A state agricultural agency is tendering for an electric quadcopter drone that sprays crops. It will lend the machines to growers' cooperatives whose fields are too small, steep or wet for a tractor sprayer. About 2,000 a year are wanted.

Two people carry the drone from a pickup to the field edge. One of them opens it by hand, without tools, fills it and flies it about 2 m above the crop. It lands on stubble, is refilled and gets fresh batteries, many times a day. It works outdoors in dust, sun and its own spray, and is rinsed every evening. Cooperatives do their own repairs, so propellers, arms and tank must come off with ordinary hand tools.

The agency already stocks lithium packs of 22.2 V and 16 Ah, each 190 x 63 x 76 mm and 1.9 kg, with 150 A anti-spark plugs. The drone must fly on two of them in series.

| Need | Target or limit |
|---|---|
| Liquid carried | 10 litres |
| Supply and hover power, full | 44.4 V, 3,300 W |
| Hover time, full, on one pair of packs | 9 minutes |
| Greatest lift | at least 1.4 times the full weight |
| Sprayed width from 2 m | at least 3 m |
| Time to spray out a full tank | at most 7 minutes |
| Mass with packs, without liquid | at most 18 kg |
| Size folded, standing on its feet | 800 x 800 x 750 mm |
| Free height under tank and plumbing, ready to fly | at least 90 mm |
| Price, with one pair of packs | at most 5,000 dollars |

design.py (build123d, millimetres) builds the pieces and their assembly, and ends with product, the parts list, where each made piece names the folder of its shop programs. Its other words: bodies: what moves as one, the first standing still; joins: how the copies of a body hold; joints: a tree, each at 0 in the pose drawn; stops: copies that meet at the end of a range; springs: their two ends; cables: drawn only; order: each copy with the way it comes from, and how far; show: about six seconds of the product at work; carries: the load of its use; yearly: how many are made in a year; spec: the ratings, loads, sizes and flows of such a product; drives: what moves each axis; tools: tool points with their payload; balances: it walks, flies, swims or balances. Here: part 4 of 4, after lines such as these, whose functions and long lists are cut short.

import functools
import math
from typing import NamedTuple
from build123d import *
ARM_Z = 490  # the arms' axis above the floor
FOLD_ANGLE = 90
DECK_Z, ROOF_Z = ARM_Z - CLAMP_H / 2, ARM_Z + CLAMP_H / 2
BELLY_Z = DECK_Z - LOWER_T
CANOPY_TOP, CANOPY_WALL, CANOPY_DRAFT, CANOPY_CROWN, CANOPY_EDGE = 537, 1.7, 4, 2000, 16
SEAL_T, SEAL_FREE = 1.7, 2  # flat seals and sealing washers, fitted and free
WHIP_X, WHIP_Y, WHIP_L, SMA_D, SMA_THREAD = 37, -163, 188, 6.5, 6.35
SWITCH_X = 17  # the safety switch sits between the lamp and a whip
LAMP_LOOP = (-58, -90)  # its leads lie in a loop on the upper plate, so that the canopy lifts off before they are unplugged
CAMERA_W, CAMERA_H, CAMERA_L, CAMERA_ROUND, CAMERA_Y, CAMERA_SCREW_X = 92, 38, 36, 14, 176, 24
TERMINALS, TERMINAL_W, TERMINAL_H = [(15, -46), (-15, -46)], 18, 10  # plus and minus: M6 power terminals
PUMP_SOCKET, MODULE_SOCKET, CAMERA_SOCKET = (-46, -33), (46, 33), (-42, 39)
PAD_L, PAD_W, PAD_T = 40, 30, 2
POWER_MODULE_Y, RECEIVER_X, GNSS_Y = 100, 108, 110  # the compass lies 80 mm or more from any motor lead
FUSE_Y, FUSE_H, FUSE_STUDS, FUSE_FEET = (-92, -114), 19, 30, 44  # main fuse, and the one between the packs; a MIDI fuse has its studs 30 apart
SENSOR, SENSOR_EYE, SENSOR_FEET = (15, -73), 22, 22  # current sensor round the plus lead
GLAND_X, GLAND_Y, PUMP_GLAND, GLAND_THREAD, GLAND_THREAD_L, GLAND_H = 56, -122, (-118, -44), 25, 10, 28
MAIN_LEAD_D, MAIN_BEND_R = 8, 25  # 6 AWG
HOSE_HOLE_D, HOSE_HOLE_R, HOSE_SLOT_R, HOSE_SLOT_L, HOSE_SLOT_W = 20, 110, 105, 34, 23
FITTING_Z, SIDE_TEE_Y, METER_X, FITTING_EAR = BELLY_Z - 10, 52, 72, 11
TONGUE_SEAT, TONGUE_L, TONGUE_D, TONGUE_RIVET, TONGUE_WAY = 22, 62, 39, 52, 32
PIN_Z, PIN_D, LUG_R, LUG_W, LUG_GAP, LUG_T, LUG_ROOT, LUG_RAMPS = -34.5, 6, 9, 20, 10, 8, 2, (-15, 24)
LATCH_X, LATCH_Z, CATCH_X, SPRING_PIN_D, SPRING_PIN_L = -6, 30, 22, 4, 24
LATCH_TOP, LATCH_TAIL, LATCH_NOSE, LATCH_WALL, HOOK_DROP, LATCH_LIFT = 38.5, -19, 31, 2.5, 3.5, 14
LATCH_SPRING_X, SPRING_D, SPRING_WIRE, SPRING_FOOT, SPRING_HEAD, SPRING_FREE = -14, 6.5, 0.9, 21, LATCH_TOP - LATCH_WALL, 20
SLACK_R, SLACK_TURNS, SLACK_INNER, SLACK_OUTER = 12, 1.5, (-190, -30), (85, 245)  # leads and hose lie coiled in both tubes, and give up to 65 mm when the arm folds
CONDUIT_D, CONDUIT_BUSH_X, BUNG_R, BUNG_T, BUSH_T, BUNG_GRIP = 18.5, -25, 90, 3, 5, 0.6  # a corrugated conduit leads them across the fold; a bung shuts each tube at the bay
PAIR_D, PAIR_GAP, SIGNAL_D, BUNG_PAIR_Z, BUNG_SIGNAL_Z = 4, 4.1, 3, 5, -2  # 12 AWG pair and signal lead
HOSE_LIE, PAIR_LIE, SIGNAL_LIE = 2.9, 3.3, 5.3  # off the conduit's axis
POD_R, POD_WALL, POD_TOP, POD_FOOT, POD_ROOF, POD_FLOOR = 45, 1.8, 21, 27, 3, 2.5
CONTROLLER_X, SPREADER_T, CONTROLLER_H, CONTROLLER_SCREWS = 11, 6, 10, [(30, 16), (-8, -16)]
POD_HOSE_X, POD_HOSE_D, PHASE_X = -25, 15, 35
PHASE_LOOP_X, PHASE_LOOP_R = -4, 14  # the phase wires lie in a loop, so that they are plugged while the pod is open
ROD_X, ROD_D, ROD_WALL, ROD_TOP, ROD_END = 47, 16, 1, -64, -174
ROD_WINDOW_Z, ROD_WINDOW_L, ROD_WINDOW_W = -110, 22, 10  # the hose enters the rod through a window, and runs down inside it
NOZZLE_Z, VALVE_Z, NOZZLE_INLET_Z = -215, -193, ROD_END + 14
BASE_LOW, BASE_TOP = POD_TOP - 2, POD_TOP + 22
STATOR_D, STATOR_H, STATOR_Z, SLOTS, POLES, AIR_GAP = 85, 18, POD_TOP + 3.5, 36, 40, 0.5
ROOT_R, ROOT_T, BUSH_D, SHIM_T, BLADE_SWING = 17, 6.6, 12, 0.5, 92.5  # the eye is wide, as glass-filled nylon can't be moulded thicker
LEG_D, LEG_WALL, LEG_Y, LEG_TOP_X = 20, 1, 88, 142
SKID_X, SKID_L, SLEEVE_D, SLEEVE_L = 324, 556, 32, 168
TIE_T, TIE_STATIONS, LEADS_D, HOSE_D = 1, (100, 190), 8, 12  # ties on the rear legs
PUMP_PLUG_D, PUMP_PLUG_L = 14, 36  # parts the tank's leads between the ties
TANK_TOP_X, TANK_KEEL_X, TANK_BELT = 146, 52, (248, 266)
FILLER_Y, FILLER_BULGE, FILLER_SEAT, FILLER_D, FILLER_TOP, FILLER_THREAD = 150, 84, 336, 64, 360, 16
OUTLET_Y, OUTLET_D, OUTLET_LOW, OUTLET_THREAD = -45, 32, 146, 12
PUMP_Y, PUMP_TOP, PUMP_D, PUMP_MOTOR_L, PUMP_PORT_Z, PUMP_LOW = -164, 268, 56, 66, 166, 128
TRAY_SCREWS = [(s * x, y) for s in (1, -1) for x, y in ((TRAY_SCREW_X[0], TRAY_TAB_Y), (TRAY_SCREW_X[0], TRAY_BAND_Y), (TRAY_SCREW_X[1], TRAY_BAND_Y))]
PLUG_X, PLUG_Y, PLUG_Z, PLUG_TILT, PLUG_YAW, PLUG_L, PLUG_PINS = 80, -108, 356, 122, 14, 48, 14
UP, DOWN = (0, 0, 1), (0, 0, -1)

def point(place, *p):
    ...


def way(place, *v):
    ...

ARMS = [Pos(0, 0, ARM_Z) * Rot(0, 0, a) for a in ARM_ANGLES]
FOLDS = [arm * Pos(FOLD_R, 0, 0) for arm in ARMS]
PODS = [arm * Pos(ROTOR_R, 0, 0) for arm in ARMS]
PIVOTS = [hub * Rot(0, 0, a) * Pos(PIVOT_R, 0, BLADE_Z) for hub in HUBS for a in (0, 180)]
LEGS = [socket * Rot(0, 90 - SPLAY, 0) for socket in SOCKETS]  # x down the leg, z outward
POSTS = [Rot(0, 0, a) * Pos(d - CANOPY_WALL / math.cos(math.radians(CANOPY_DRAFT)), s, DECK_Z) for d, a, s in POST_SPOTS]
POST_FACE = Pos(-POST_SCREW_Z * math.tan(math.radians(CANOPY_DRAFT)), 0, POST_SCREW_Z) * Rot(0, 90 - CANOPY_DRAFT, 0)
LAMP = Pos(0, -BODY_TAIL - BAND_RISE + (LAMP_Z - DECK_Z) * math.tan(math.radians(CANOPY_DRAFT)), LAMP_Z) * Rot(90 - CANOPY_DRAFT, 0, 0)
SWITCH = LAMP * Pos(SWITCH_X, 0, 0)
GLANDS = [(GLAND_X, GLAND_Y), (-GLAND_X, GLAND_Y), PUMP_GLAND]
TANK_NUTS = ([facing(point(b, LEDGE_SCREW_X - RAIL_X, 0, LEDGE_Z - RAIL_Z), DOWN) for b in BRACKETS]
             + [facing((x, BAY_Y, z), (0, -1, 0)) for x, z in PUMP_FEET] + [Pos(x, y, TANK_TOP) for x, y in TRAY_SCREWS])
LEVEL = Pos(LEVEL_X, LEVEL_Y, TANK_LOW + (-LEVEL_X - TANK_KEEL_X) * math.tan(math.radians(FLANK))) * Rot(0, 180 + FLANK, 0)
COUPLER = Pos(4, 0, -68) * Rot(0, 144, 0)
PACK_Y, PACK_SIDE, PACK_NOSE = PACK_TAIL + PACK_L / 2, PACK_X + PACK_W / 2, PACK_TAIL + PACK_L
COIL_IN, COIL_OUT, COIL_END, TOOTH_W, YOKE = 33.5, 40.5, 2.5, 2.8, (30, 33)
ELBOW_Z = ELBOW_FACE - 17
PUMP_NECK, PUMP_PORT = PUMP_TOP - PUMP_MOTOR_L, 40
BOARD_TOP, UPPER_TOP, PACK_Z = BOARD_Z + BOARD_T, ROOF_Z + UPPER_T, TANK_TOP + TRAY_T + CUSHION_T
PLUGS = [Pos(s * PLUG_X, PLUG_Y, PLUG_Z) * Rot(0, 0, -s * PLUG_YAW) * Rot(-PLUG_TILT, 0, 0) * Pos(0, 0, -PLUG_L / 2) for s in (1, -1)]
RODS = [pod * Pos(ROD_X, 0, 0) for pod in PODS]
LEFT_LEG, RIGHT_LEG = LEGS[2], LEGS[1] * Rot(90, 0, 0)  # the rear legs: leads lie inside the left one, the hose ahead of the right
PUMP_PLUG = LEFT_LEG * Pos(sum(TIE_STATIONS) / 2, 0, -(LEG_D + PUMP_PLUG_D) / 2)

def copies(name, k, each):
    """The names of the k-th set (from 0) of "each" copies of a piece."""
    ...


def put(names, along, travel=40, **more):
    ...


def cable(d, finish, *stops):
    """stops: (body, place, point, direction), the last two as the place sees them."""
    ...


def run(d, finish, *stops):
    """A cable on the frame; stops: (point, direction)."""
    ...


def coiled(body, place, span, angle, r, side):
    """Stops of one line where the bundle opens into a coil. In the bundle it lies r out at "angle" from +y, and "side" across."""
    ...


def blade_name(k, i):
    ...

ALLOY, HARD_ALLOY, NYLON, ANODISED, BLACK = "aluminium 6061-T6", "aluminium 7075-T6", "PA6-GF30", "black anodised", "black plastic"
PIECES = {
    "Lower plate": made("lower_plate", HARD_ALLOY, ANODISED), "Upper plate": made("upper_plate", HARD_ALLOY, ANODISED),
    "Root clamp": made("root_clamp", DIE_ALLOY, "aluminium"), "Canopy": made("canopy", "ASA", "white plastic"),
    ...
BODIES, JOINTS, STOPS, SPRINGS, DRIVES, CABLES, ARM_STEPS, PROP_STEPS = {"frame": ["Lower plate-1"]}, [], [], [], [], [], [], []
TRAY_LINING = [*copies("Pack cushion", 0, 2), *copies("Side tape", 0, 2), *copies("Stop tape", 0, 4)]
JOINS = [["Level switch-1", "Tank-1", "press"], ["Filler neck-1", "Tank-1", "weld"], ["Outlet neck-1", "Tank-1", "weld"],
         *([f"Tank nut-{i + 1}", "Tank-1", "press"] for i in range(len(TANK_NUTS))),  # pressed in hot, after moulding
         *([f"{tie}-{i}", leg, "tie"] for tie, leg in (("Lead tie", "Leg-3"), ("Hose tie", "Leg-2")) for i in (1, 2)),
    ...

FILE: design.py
for k, (arm, fold, pod) in enumerate(zip(ARMS, FOLDS, PODS)):
    n = k + 1
    one, each = (lambda *names: [f"{name}-{n}" for name in names]), (lambda name, count: copies(name, k, count))
    outer, rotor, latch = f"outer arm {n}", f"rotor {n}", f"latch {n}"
    out, inward, left, right = way(arm, 1, 0, 0), way(arm, -1, 0, 0), way(arm, 0, 1, 0), way(arm, 0, -1, 0)
    rivets, clamps, (pivot_pin, catch_pin) = each("Hinge rivet", 6), each("Root clamp", 2), each("Latch pin", 2)
    BODIES[outer] = [*one("Hinge tongue", "Outer tube", "Pod top", "Pod bottom", "Pod gasket", "Pod rivet", "Motor controller", "Motor base", "Stator core", "Stator winding",
                          "Rod flange", "Drop rod", "Nozzle body", "Nozzle cap", "Nozzle screw", "Nozzle nut", "Hose coupler", "Pod screw, thread lock", "Preload wave washer"),
                     f"Conduit guide-{n}", catch_pin, *rivets[3:],
                     *each("Controller screw, thread lock", 2), *each("Jaw screw, thread lock", 4), *each("Motor screw, thread lock", 4),
                     *each("Bearing outer ring", 2), *each("Flange screw, thread lock", 3)]
    BODIES[latch] = one("Latch")
    BODIES[rotor] = [*one("Motor bell", "Flux ring", "Magnet ring", "Motor shaft", "Bearing spacer", "Shaft washer", "Shaft screw, thread lock", "Hub", "Hub cap"),
                     *each("Bearing inner ring", 2), *each("Hub screw, thread lock", 4),
                     *each("Blade bush", 2), *each("Blade bolt, thread lock", 2), *each("Friction washer", 4), *each("Wave spring", 2)]
    JOINTS += [{"name": latch, "type": "hinge", "on": "frame", "moves": latch, "at": point(fold, LATCH_X, 0, LATCH_Z), "axis": right, "range": [0, LATCH_LIFT]},
               {"name": f"fold {n}", "type": "hinge", "on": "frame", "moves": outer, "at": point(fold, 0, 0, PIN_Z), "axis": left, "range": [0, FOLD_ANGLE],
                "after": {latch: LATCH_LIFT}, "holds_by": [f"Latch-{n}", catch_pin]},
               {"name": rotor, "type": "hinge", "on": outer, "moves": rotor, "at": point(pod, 0, 0, BASE_TOP), "axis": UP}]
    STOPS += [{"joint": f"fold {n}", "at": at, "between": one("Hinge tongue", "Hinge fork")} for at in (0, FOLD_ANGLE)]
    STOPS += [{"joint": latch, "at": 0, "between": [f"Latch-{n}", catch_pin]}, {"joint": latch, "at": LATCH_LIFT, "between": one("Latch", "Hinge fork")}]
    SPRINGS.append({"copy": f"Latch spring-{n}", "from": ["frame", point(fold, LATCH_SPRING_X, 0, SPRING_FOOT)], "to": [latch, point(fold, LATCH_SPRING_X, 0, SPRING_HEAD)]})
    DRIVES.append({"joint": rotor, "by": one("Stator core", "Magnet ring"), "rated": 2.5, "peak": 5.5, "speed": 3800 * 6, "brake": False})  # the controller's cap; 4400 rpm without load or cap
    for i in (0, 1):
        name = f"blade {n}{'ab'[i]}"
        BODIES[name] = [blade_name(k, i)]
        JOINTS.append({"name": name, "type": "hinge", "on": rotor, "moves": name, "at": point(PIVOTS[2 * k + i], 0, 0, 0), "axis": UP, "range": [-BLADE_SWING, BLADE_SWING],
                       "holds_by": [f"Friction washer-{4 * k + 2 * i + 1}", blade_name(k, i)]})  # pressed by the wave spring
        STOPS += [{"joint": name, "at": at, "between": [blade_name(k, i), f"Hub-{n}"]} for at in (-BLADE_SWING, BLADE_SWING)]
    JOINS += [[*one(a, b), how] for a, b, how in (
        ("Root boot", "Inner tube", "press"), ("Inner tube", "Hinge fork", "glue"), ("Outer tube", "Hinge tongue", "glue"),
        ("Pod top", "Outer tube", "clamp"), ("Pod bottom", "Outer tube", "clamp"),
        ("Stator core", "Motor base", "press"), ("Motor shaft", "Motor bell", "press"), ("Flux ring", "Motor bell", "glue"), ("Magnet ring", "Flux ring", "glue"),
        ("Drop rod", "Rod flange", "glue"), ("Nozzle body", "Drop rod", "clamp"), ("Tube bung", "Inner tube", "press"), ("Conduit bush", "Hinge fork", "press"),
        ("Conduit guide", "Hinge tongue", "press"), ("Fold friction washer", "Hinge fork", "glue"), ("Pod gasket", "Pod bottom", "glue"))]
    JOINS += [[copy, f"{seat}-{n}", how] for name, seat, how in (("Root clamp", "Inner tube", "clamp"), ("Bearing inner ring", "Motor shaft", "press")) for copy in each(name, 2)]
    JOINS += [[pivot_pin, f"Hinge fork-{n}", "press"], [catch_pin, f"Hinge tongue-{n}", "press"], [each("Bearing outer ring", 2)[0], f"Motor base-{n}", "press"],
              *([pin, clamp, "press"] for pin, clamp in zip(each("Root pin", 2), clamps))]
    JOINS += [[rivet, f"{'Inner' if i < 3 else 'Outer'} tube-{n}", "stake"] for i, rivet in enumerate(rivets + one("Pod rivet"))]  # blind rivets, pulled up inside the tube

    rings = list(zip(each("Bearing outer ring", 2), each("Bearing inner ring", 2)))
    ARM_STEPS += [
        {"group": f"bell {n}", "steps": [{"put": one("Motor bell")}, put(one("Motor shaft"), UP), put(one("Flux ring"), DOWN), put(one("Magnet ring"), DOWN)]},
        {"group": f"motor {n}", "steps": [{"put": one("Motor base")}, put(list(rings[0]), DOWN), put(one("Bearing spacer", "Preload wave washer"), UP),
                                          put(list(rings[1]), UP), put(one("Stator core", "Stator winding"), UP),
                                          put(f"@bell {n}", UP), put(one("Shaft washer"), DOWN), put(one("Shaft screw, thread lock"), DOWN),
                                          put(one("Pod top"), DOWN), put(each("Motor screw, thread lock", 4), DOWN)]},
        {"group": f"pod floor {n}", "steps": [{"put": one("Pod bottom")}, put(one("Motor controller"), UP), put(each("Controller screw, thread lock", 2), DOWN),
                                              put(one("Rod flange"), DOWN), put(each("Flange screw, thread lock", 3), DOWN, 70),
                                              put(one("Drop rod"), DOWN), put(one("Nozzle body", "Nozzle cap"), DOWN),
                                              put(one("Nozzle screw"), left), put(one("Nozzle nut"), right)]},
        {"group": f"arm {n}", "steps": [
            {"put": one("Hinge fork")}, put(one("Conduit bush"), out), put(one("Inner tube"), inward, 50), *(put(r, to) for r, to in zip(rivets[:3], (left, right, UP))),
            put(one("Root boot"), inward, 130), put(one("Tube bung"), inward), put(clamps[1], inward, 90), put(clamps[0], inward),
            put(each("Root pin", 2), UP), put(each("Pinch screw, thread lock", 2), UP),
            put(one("Fold friction washer"), DOWN), put(one("Hinge tongue"), out), put(one("Fold bolt"), left, 50),
            *(put(one(name), right) for name in ("Fold sleeve", "Fold disc springs", "Fold washer", "Fold nut")),
            put(one("Conduit guide"), out, 70), put(catch_pin, left), put(one("Latch spring"), UP), put(one("Latch"), UP), put(pivot_pin, left),
            put(one("Outer tube"), out, 60), *(put(r, to) for r, to in zip(rivets[3:], (left, right, UP))),
            put(f"@pod floor {n}", DOWN), put(one("Pod rivet"), DOWN), put(one("Pod gasket"), UP), put(f"@motor {n}", UP),
            put(each("Jaw screw, thread lock", 4), UP), put(one("Pod screw, thread lock"), UP), put(one("Hose coupler"), left)]},
        put(f"@arm {n}", UP, 80), put(each("Lower plate screw, thread lock", 4), DOWN)]
    washers = each("Friction washer", 4)
    PROP_STEPS += [{"group": f"propeller {n}",
                    "steps": [{"put": one("Hub")}, put(each("Blade bush", 2), UP), put(each("Wave spring", 2), UP), put(washers[0::2], UP),
                              put([blade_name(k, 0), blade_name(k, 1)], UP), put(washers[1::2], UP), put(one("Hub cap"), UP), put(each("Blade bolt, thread lock", 2), UP)]},
                   put(f"@propeller {n}", UP), put(each("Hub screw, thread lock", 4), UP)]

    # power pair, signal lead and hose run twisted inside the tubes, the hose outermost at the fold; phase wires rise from the controller to the winding
    sx, sy = (math.copysign(1, v) for v in out[:2])
    world, onward, controller, hand = Location(), (1, 0, 0), POD_FLOOR - POD_FOOT + CONTROLLER_H, sx * sy
    slack = lambda angle, r, side: [*coiled("frame", fold, SLACK_INNER, angle, r, side), *crossing(point(Rot(angle + 360 * SLACK_TURNS, 0, 0), 0, r, side)[1:]),
                                    *coiled(outer, fold, SLACK_OUTER, angle + 360 * SLACK_TURNS, r, side)]
    crossing = lambda at: [("frame", fold, (CONDUIT_BUSH_X + BUSH_T, *at), onward), (outer, fold, (TONGUE_SEAT, *at), onward)]
    for d, finish, start, over, root, lie, lane in (
            (PAIR_D, "red rubber", (sx * 44, sy * 10.4, BOARD_TOP + 24), (51, -19 * hand, 18), (-hand * PAIR_GAP / 2, BUNG_PAIR_Z), (90, PAIR_LIE, hand * PAIR_GAP / 2), (-3.5 * hand, 2)),
            (PAIR_D, "black rubber", (sx * 44, sy * 17.6, BOARD_TOP + 24), (54, -12 * hand, 18), (hand * PAIR_GAP / 2, BUNG_PAIR_Z), (90, PAIR_LIE, -hand * PAIR_GAP / 2), (3.5 * hand, 2)),
            (SIGNAL_D, "white rubber", (sx * 14, sy * 26, BOARD_TOP + PAD_T + 16), (42, 6 * hand, 17), (0, BUNG_SIGNAL_Z), (90 - 96 * hand, SIGNAL_LIE, 0), (8 * hand, 0))):
        CABLES.append(cable(d, finish, ("frame", world, start, UP), ("frame", arm, over, (1, 0.5 * hand * (d == PAIR_D), 0)),
                            *(("frame", arm, (x, *root), onward) for x in (BUNG_R - 1, BUNG_R + BUNG_T + 1)), *slack(*lie),
                            (outer, pod, (-24, *lane), onward), (outer, pod, (-8, lane[0], controller), DOWN)))
    CABLES.append(cable(CONDUIT_D, BLACK, ("frame", fold, (SLACK_INNER[1], 0, 0), onward), *crossing((0, 0)), (outer, fold, (SLACK_OUTER[0], 0, 0), onward)))
    for y in (-5, 0, 5):
        r = PHASE_LOOP_R - 0.7 * y
        loop = [((PHASE_X - 4, y, controller), UP), ((18, y - 3, -1), (-1, -0.5, 0.1)), ((PHASE_LOOP_X, -r, 3), (-1, 0, 0.2)), ((PHASE_LOOP_X - r, 0, 7.5), (0, 1, 0.1)),
                ((PHASE_LOOP_X, r, 8), onward), ((23, 2 - y, 8), (1, -0.4, 0)), ((PHASE_X + 1, -y, STATOR_Z - COIL_END), UP)]
        CABLES.append(cable(3, "black rubber", *((outer, pod, at, to) for at, to in loop)))
    entry = [("frame", arm, (HOSE_HOLE_R - 26, 0, FITTING_Z - ARM_Z + 1), (1, 0, 0.2)), ("frame", arm, (HOSE_HOLE_R - 3, 0, -22), (1, 0, 1.1)), slack(-90, HOSE_LIE, 0)[0]]
    outlet = [(outer, pod, (-52, 0, -7), onward), (outer, pod, (POD_HOSE_X, 0, -POD_FOOT + 2), (0.55, 0, -0.85)), (outer, pod * COUPLER, (0, 0, -17), UP)]
    CABLES += [cable(8, "clear", ("frame", world, (sx * 21, sy * SIDE_TEE_Y, FITTING_Z), (sx, 0, 0)), *entry[:2], *slack(-90, HOSE_LIE, 0), *outlet),
               cable(8, "clear", (outer, pod * COUPLER, (0, 0, 17), UP), (outer, pod, (ROD_X - ROD_D / 2 + ROD_WALL, 0, ROD_WINDOW_Z), (0.8, 0, -1)),
                     (outer, pod, (ROD_X, 0, ROD_WINDOW_Z - ROD_WINDOW_L), DOWN), (outer, pod, (ROD_X, 0, NOZZLE_INLET_Z), DOWN)),
               cable(9.5, "black fabric", *entry), cable(9.5, "black fabric", *outlet)]  # braided sleeves where the hose passes an edge, drawn as cables

BODIES["pump rotor"] = ["Pump rotor-1"]
JOINTS.append({"name": "pump", "type": "hinge", "on": "frame", "moves": "pump rotor", "at": (0, PUMP_Y, PUMP_TOP - 30), "axis": UP})
DRIVES.append({"joint": "pump", "by": ["Pump body-1", "Pump rotor-1"], "rated": 0.15, "peak": 0.4, "speed": 3000 * 6, "brake": False})

# Supply rails
#   44.4 V: 73 A in hover, 148 A at full thrust, 230 A while all rotors speed up. Two 6S packs, each through its QS8-S plug and a 6 AWG pair with crimped lugs.
#       Left plus, main fuse 200 A, current sensor, terminal J1. Left minus, second fuse 200 A, right plus. Right minus, terminal J2. So each pack's loop has a fuse.
#       Pulling either plug is the hard stop; there is no stop button, and the radio's disarm command stops the drives.
#       The safety switch keeps them from starting: open is locked, and the flight controller ignores it in flight.
#       Motors 1 to 4, 37 A at full thrust, 58 A peak: XT60 (J5 to J8), 12 AWG pair through the arm, 80 A controller, three phase wires on bullet plugs.
#       Their branches have no fuse, whose blowing would bring the aircraft down. No brakes or encoders: the controller estimates the angle.
#       Pump, 1.5 A: fuse F2, XT30 (J9), pair down the left rear leg, pump plug.  Power module, 0.5 A: fuse F3, XT30 (J10).
#   12 V, 0.7 A: step-down converter on the board behind fuse F1, to camera and lamps (J11) and nothing else.
#   5 V, 3 A: power module to receiver and flight controller, which feeds satellite receiver, current sensor, status lamp, flowmeter and level switch through their leads.
# Signals: flight controller to each speed controller (white lead), pump, flowmeter, level switch, lamp, safety switch, current sensor and both receivers; camera to receiver;
#   receiver to the whips. The power module reads each pack's voltage, by a lead from the second fuse that has a fusible resistor in its lug.
# Hoses, conduits, and leads of several cores are each drawn as one cable; the hose couplers and plugs hang on them
BACK, AHEAD, PORT, STARBOARD = (0, -1, 0), (0, 1, 0), (-1, 0, 0), (1, 0, 0)
CONTROLLER_TOP, MODULE_TOP, RECEIVER_Z, GLAND_TOP, GLAND_LOW = BOARD_TOP + PAD_T + 16, DECK_Z + PAD_T + 14, DECK_Z + PAD_T + 6, BELLY_Z + GLAND_THREAD_L, BELLY_Z - GLAND_H


def through_gland(gland, x, y, along=DOWN):
    """Stops at both ends of a gland."""
    return [((gland[0] + x, gland[1] + y, z), along) for z in (GLAND_TOP, GLAND_LOW)[::-along[2]]]


def under_arm(arm, r, hand):
    """Stops on the lower plate, across an arm between its grommet and outer clamp."""
    return [(point(arm, r, hand * y, z), way(arm, 0, -hand, 0)) for y, z in ((14, -22), (-14, -22))]


def up_leg(leg, bundle, y=0, z=0):
    """Stops at a leg's ties, from below."""
    return [(point(leg, x, y, z - (LEG_D + bundle) / 2), way(leg, -1, 0, 0)) for x in reversed(TIE_STATIONS)]


STUDS = [[(s * FUSE_STUDS / 2, y, DECK_Z + FUSE_H + MAIN_LEAD_D / 2) for s in (1, -1)] for y in FUSE_Y]
PLUS, MINUS = [(x, y, BOARD_TOP + TERMINAL_H + MAIN_LEAD_D / 2) for x, y in TERMINALS]
CABLES.append(run(MAIN_LEAD_D, "red rubber", (STUDS[0][0], AHEAD), (PLUS, AHEAD)))
# side, hole in the gland (ahead is positive), pin of the plug (outward is positive), the lug's place, and how much higher than a plain bend the lead arches
for s, hole, pin, finish, lug, rise in ((1, -1, -1, "red rubber", STUDS[1][0], 0), (1, 1, 1, "black rubber", MINUS, 11),
                                        (-1, 1, 1, "red rubber", STUDS[0][1], 0), (-1, -1, -1, "black rubber", STUDS[1][1], 0)):
    gland, plug, y = (s * GLAND_X, GLAND_Y), PLUGS[s < 0], hole * (MAIN_LEAD_D + 1) / 2
    mouth = Vector(gland[0], gland[1] + y, GLAND_TOP)
    level = (Vector(*lug[:2], GLAND_TOP) - mouth).normalized()
    crest, pin_x = mouth + level * MAIN_BEND_R + (0, 0, MAIN_BEND_R + rise), s * pin * PLUG_PINS / 2
    CABLES += [run(MAIN_LEAD_D, finish, (lug, tuple(Vector(UP) - 0.7 * level)), (tuple(crest), tuple(-level)), *through_gland(gland, 0, y),
                   ((s * (GLAND_X + 3 + 4 * pin), GLAND_Y - 11 + 2 * pin, 408), (s * (0.4 + 0.3 * pin), -0.9 - 0.3 * pin, -1)), (point(plug, pin_x, 0, 0), way(plug, *UP))),
               run(MAIN_LEAD_D, finish, (point(plug, pin_x, 0, PLUG_L), way(plug, *UP)), ((s * (PLUG_X + 8 + 7 * pin), -66, 337), AHEAD),
                   ((s * PACK_SIDE, -26 + 8 * pin, 352), (-s, 0.9, 0.7)))]
for s, r in ((1, 131), (-1, 127.5)):  # aerial leads
    CABLES.append(run(2, "black rubber", ((RECEIVER_X + s * 4, -25, RECEIVER_Z), BACK), *under_arm(ARMS[3], r, 1), ((GLAND_X + 11 + 2 * s, GLAND_Y + 7 - s, 481), (-1, -1.2, 0)),
                      *through_gland(GLANDS[0], 6.3, -1.8 * s), ((GLAND_X + 13 - 2 * s, GLAND_Y - 10, GLAND_LOW - 9), BACK), ((GLAND_X, WHIP_Y + 6 + 3 * s, GLAND_LOW + 6), (-1, -0.3, 0.2)),
                      ((s * WHIP_X, WHIP_Y, DECK_Z - 9), UP)))
# the pump's pair and signal lead and the level switch's lead climb the left rear leg in one bundle, through one plug
for d, finish, start, (y, z), end in (
        (3, "black rubber", [((-PUMP_D / 2, PUMP_Y + 4, PUMP_TOP - 8), (-1, 0, -0.8)), ((-118, -152, 222), (-1, 0.3, 0))], (1.6, 1.6),
         [((-84, -31, 509), STARBOARD), ((PUMP_SOCKET[0] - 2.5, PUMP_SOCKET[1], BOARD_TOP), DOWN)]),
        (3, "red rubber", [((-PUMP_D / 2, PUMP_Y, PUMP_TOP - 8), (-1, 0, -0.8)), ((-118, -152, 226), (-1, 0.3, 0))], (1.6, -1.6),
         [((-84, -27, 503), STARBOARD), ((PUMP_SOCKET[0] + 2.5, PUMP_SOCKET[1], BOARD_TOP), DOWN)]),
        (2, "black rubber", [((-PUMP_D / 2, PUMP_Y + 4, PUMP_TOP - 4), (-1, 0, -0.8)), ((-118, -148, 226), (-1, 0.3, 0))], (-1.6, -1.6),
         [((-66, -3, 487), STARBOARD), ((-22, -3, 486), STARBOARD)]),
        (2.5, "black rubber", [(point(LEVEL, 0, 0, 10), way(LEVEL, *UP)), ((-160, -66, 205), (-1, -0.2, 0.5))], (-1.6, 1.6),
         [((-66, 1, 484), STARBOARD), ((-22, 1, 482), STARBOARD)])):
    (low_tie, high_tie), (below, above) = up_leg(LEFT_LEG, LEADS_D, y, z), [(point(PUMP_PLUG, s * PUMP_PLUG_L / 2, y, z), way(PUMP_PLUG, *PORT)) for s in (1, -1)]
    CABLES += [run(d, finish, *start, low_tie, below), run(d, finish, above, high_tie, *through_gland(PUMP_GLAND, -1.5 * z, -1.5 * y, UP), *end)]
CABLES += [
    # liquid: outlet, pump, flowmeter, tees
    run(HOSE_D, "clear", ((-28, OUTLET_Y, ELBOW_Z), PORT), ((-104, -108, 142), (0, -1, 0.35)), ((-PUMP_PORT, PUMP_Y, PUMP_PORT_Z), STARBOARD)),
    run(HOSE_D, "#b4b4b4 plastic", ((PUMP_PORT, PUMP_Y, PUMP_PORT_Z), STARBOARD), ((140, -150, 166), (1, 0.3, 0.3)), ((208, -84, 228), (0.3, 0.6, 1)),
        *up_leg(RIGHT_LEG, HOSE_D), ((150, -34, 426), (-0.4, 1, 0.8)), ((METER_X + 34, 0, FITTING_Z), PORT)),
    run(HOSE_D, "clear", ((METER_X - 34, 0, FITTING_Z), PORT), ((23, 0, FITTING_Z), PORT)),
    *(run(8, "clear", ((0, s * 21, FITTING_Z), (0, s, 0)), ((0, s * (SIDE_TEE_Y - 23), FITTING_Z), (0, s, 0))) for s in (1, -1)),
    # flowmeter
    run(2, "black rubber", ((2, -33, 480), BACK), ((2.5, -54, 478), BACK), ((18, -63, 470), STARBOARD), ((32.5, -74, 470), BACK), ((38, -112, 478), (0.6, -1, 0.1)),
        *through_gland(GLANDS[0], -6.5, 0), ((44, -110, GLAND_LOW - 9), AHEAD), ((METER_X + 8, -15, FITTING_Z - 8), AHEAD)),
    # avionics
    run(3, "red rubber", ((MODULE_SOCKET[0] - 2.5, MODULE_SOCKET[1], BOARD_TOP), UP), ((26, 50, 498), (-0.8, 1, 0)), ((12, POWER_MODULE_Y - 18, 473), AHEAD)),
    run(3, "black rubber", ((MODULE_SOCKET[0] + 2.5, MODULE_SOCKET[1], BOARD_TOP), UP), ((23, 50, 503), (-0.8, 1, 0)), ((6, POWER_MODULE_Y - 18, 473), AHEAD)),
    run(3, "black rubber", ((-4, POWER_MODULE_Y - 18, 475), BACK), ((-4, 56, 486), BACK), ((-4, 33, 485), BACK)),
    run(1.4, "white rubber", ((-3, FUSE_Y[1], DECK_Z + FUSE_H), UP), ((-4, -85, 512), AHEAD), ((-8, 60, 510), AHEAD), ((-10, POWER_MODULE_Y - 8, MODULE_TOP), DOWN)),
    run(2, "black rubber", ((SENSOR[0] - 12, SENSOR[1] + 5, 480), AHEAD), ((-2, -48, 482), AHEAD), ((-3, -33, 480), AHEAD)),
    run(3, "black rubber", ((0, GNSS_Y - 25, UPPER_TOP + 6), BACK), ((0, 48, 518), (0, -1, -0.7)), ((0, 26, CONTROLLER_TOP), DOWN)),
    run(3, "black rubber", ((23, POWER_MODULE_Y + 12, RECEIVER_Z), STARBOARD), *under_arm(ARMS[0], 127.5, 1), ((RECEIVER_X + 2, 25, RECEIVER_Z), BACK)),
    run(3, "black rubber", ((RECEIVER_X - 17, 0, RECEIVER_Z), PORT), ((56, 0, 482), PORT), ((22, 0, 484), PORT)),
    run(3, "black rubber", ((*CAMERA_SOCKET, BOARD_TOP), UP), ((-25, 56, 500), (0.5, 1, 0)), ((-20, 100, 494), AHEAD), ((-20, CAMERA_Y - CAMERA_L / 2, 486), AHEAD)),
    run(2, "black rubber", ((20, CAMERA_Y - CAMERA_L / 2, 490), BACK), *under_arm(ARMS[0], 131.5, 1), ((RECEIVER_X + 9, 25, RECEIVER_Z), BACK)),
    # safety switch; its loop on the upper plate mirrors the lamp's
    run(2, "black rubber", (point(SWITCH, 0, 2.75, -CANOPY_WALL - 12), way(SWITCH, *AHEAD)), ((SWITCH_X, -136, 503), UP), ((36, -123, UPPER_TOP + 4), (1, 0.5, 0)),
        ((-LAMP_LOOP[0], LAMP_LOOP[1], UPPER_TOP + 3), AHEAD), ((26, -52, UPPER_TOP + 3), (-1, 1, -0.2)), ((8, -24, CONTROLLER_TOP), DOWN)),
    *(run(1.4, finish, (point(LAMP, x, 0, SEAL_T - 10), way(LAMP, *DOWN)), ((x, -134, 503), UP), ((-22, x - 124, UPPER_TOP + 4), (-1, 0.5, 0)),
          ((LAMP_LOOP[0] + x, LAMP_LOOP[1], UPPER_TOP + 2), AHEAD), ((x - 26, -52 - x, UPPER_TOP + 2), (1, 1, -0.2)), ((x - 8, -24, CONTROLLER_TOP), DOWN))
      for x, finish in ((1, "red rubber"), (-1, "black rubber"))),
]


def leg_frame(k):
    """The steps that build the right (0) or left (1) leg frame and bolt it into its sockets."""
    s, legs = 1 - 2 * k, LEGS[2 * k:2 * k + 2]
    down, outward, inward = way(legs[0], 1, 0, 0), way(legs[0], *UP), way(legs[0], *DOWN)
    ends, steps = [(0, s, 0), (0, -s, 0)], [{"put": [f"Rail-{k + 1}"]}]
    bolted = lambda numbers, head, nut: [put([f"Frame bolt-{i}" for i in numbers], head), put([f"Frame nut-{i}" for i in numbers], nut)]
    for i in (0, 1):
        steps += [put(f"Tank bracket-{2 * k + i + 1}", ends[i], 60), *bolted([17 + 2 * k + i], UP, DOWN), put(f"Tee-{5 + 2 * k + i}", ends[i]),
                  put(f"Leg-{2 * k + i + 1}", down, 260), *bolted([9 + 4 * k + 2 * i, 10 + 4 * k + 2 * i], outward, inward), put(f"Tee-{1 + 2 * k + i}", down)]
    steps += [put(f"Skid-{k + 1}", AHEAD, 400), *bolted([4 * k + i + 1 for i in range(4)], outward, inward)]
    for i in (0, 1):
        steps += [put(f"Skid sleeve-{2 * k + i + 1}", ends[i], SLEEVE_L + 10), put(f"Skid plug-{2 * k + i + 1}", ends[i])]
    return [{"group": f"legs {k + 1}", "steps": steps}, put(f"@legs {k + 1}", down, 50), put(copies("Leg bolt", k, 2), outward), put(copies("Leg nut", k, 2), inward)]


def every(name, count):
    return copies(name, 0, count)


ORDER = [
    {"put": ["Lower plate-1"]}, put(every("Grommet", 4), UP), put("Rim seal-1", UP),
    put([*every("Cable gland", 3), "Breather-1"], DOWN), put([*every("Gland nut", 3), "Breather nut-1"], UP),
    put([*every("Main fuse", 2), "Current sensor-1"], UP), put(every("Fuse screw, thread lock", 4) + every("Sensor screw, thread lock", 2), DOWN), put(every("Leg socket", 4), DOWN),
    put(every("Socket screw, thread lock", 8), UP), put(every("Canopy post", 6), UP), put(every("Post screw, thread lock", 12), DOWN),
    put(every("Board spacer", 4), UP), put(every("Spacer screw, thread lock", 4), DOWN),
    put(["Reducing tee-1", "Hose tee-1", "Hose tee-2", "Flowmeter-1"], DOWN), put(every("Fitting screw", 5), UP), put(every("Fitting nut", 5), DOWN),
    {"group": "board", "steps": [{"put": ["Distribution board-1"]}, put(every("Motor plug", 4), UP)]}, put("@board", UP, 60), put(every("Board screw, thread lock", 4), UP),
    put(every("Damping pad", 3), UP, 60), put(["Flight controller-1", "Power module-1", "Receiver-1"], UP, 60),
    put("Camera cradle-1", UP), put(["Camera-1", "Camera lamp-1", "Camera lamp-2"], UP), put(every("Camera screw, nylon patch", 2), DOWN), put("Camera tape-1", UP, 50),
    *ARM_STEPS, *leg_frame(0), *leg_frame(1),
    {"group": "tank", "steps": [{"put": ["Tank-1"]}, put(every("Tank nut", 4), DOWN), put(copies("Tank nut", 1, 4), BACK), put(every("Tank nut", len(TANK_NUTS))[8:], UP),
                                put("Filler neck-1", UP), put("Outlet neck-1", DOWN), put("Level switch-1", way(LEVEL, *UP)),
                                put("Filler strainer-1", UP, 80), put("Outlet strainer-1", DOWN, 55),
                                put("Outlet seal-1", DOWN), put("Outlet cap-1", DOWN), put("Outlet elbow-1", DOWN), put("Filler seal-1", UP), put("Filler cap-1", UP),
                                put(["Pump body-1", "Pump rotor-1", "Pump head-1", "Pump pressure switch-1"], BACK), put(every("Pump screw, thread lock", 4), BACK),
                                put("Battery tray-1", UP, 70), put(every("Tray screw, thread lock", len(TRAY_SCREWS)), UP), put(TRAY_LINING[:2], UP), put(TRAY_LINING[2:], UP)]},
    {"put": ["@tank"], "path": [[0, 0, 30], [0, -420, 0]]}, put(every("Tank screw, thread lock", 4), DOWN),
    put("Upper plate-1", UP), put(every("Upper plate screw, thread lock", 16), UP), put("Damping pad-4", UP), put("Satellite receiver-1", UP),
    {"group": "canopy", "steps": [{"put": ["Canopy-1"]}, put("Lamp seal-1", way(LAMP, *UP)), put("Status lamp-1", way(LAMP, *UP)), put("Lamp nut-1", way(LAMP, *DOWN), 15),
                                  put("Safety switch-1", way(SWITCH, *DOWN)), put("Switch boot-1", way(SWITCH, *UP))]},
    put("@canopy", UP, 90),
    *(put(f"Canopy {name}-{i + 1}", way(post * POST_FACE, *UP)) for i, post in enumerate(POSTS) for name in ("washer", "screw")),
    put(every("Whip antenna", 2), UP), put(every("Antenna nut", 2), DOWN),
    put(every("Battery pack", 2), BACK, 260), {"put": every("Battery strap", 2), "in_place": "wound"}, put(every("Battery plug", 2), BACK, 80),
    put("Pump plug-1", way(PUMP_PLUG, *DOWN), 20), {"put": every("Lead tie", 2) + every("Hose tie", 2), "in_place": "tied"}, *PROP_STEPS]

FOUR, BLADE_STOWED = range(1, 5), 86


def all_four(joint, value):
    return {joint.format(n): value for n in FOUR}


product = {
    "name": "Crop spraying quadcopter drone, 10 litres",
    "yearly": 2000,
    "pieces": PIECES, "bodies": BODIES, "joins": JOINS, "joints": JOINTS, "stops": STOPS, "springs": SPRINGS, "drives": DRIVES,
    "tools": [{"on": "Tank-1", "at": [0, 10, TANK_BELT[1]], "payload_kg": 10}],
    "balances": True,  # it flies
    "cables": CABLES,  # each is threaded as its pieces go in, which the order leaves out
    "order": ORDER,
    "show": [{"move": {**all_four("blade {}a", BLADE_STOWED), **all_four("blade {}b", -BLADE_STOWED)}, "seconds": 0.6},
             {"move": all_four("latch {}", LATCH_LIFT), "seconds": 0.2}, {"move": all_four("fold {}", FOLD_ANGLE), "seconds": 1}, {"move": all_four("fold {}", 0), "seconds": 1},
             {"move": all_four("latch {}", 0), "seconds": 0.2},
             {"move": {**all_four("blade {}a", 0), **all_four("blade {}b", 0)}, "seconds": 0.6}, {"light": True, "seconds": 0.2},
             {"move": {**{f"rotor {n}": 1800 if n % 2 else -1800 for n in FOUR}, "pump": 1440}, "seconds": 3, "steady": True}],
    "carries": [{"on": ["Tank-1"], "newtons": 100}],
    "spec": {"grams": 15000,
             "volts": 44.4, "watts": 3300, "run_hours": 0.15, "use": "outdoor", "rpm": 2800,
             "flows": [{"of": "water", "bar": 0, "in": (0, FILLER_Y, FILLER_TOP - 4), "out": (-24, OUTLET_Y, ELBOW_Z), "bore": 8},
                       {"of": "water", "bar": 3, "in": point(RODS[0], 0, 0, NOZZLE_INLET_Z - 5), "out": point(RODS[0], 0, 0, NOZZLE_Z - 18.5), "bore": 1}]},
}
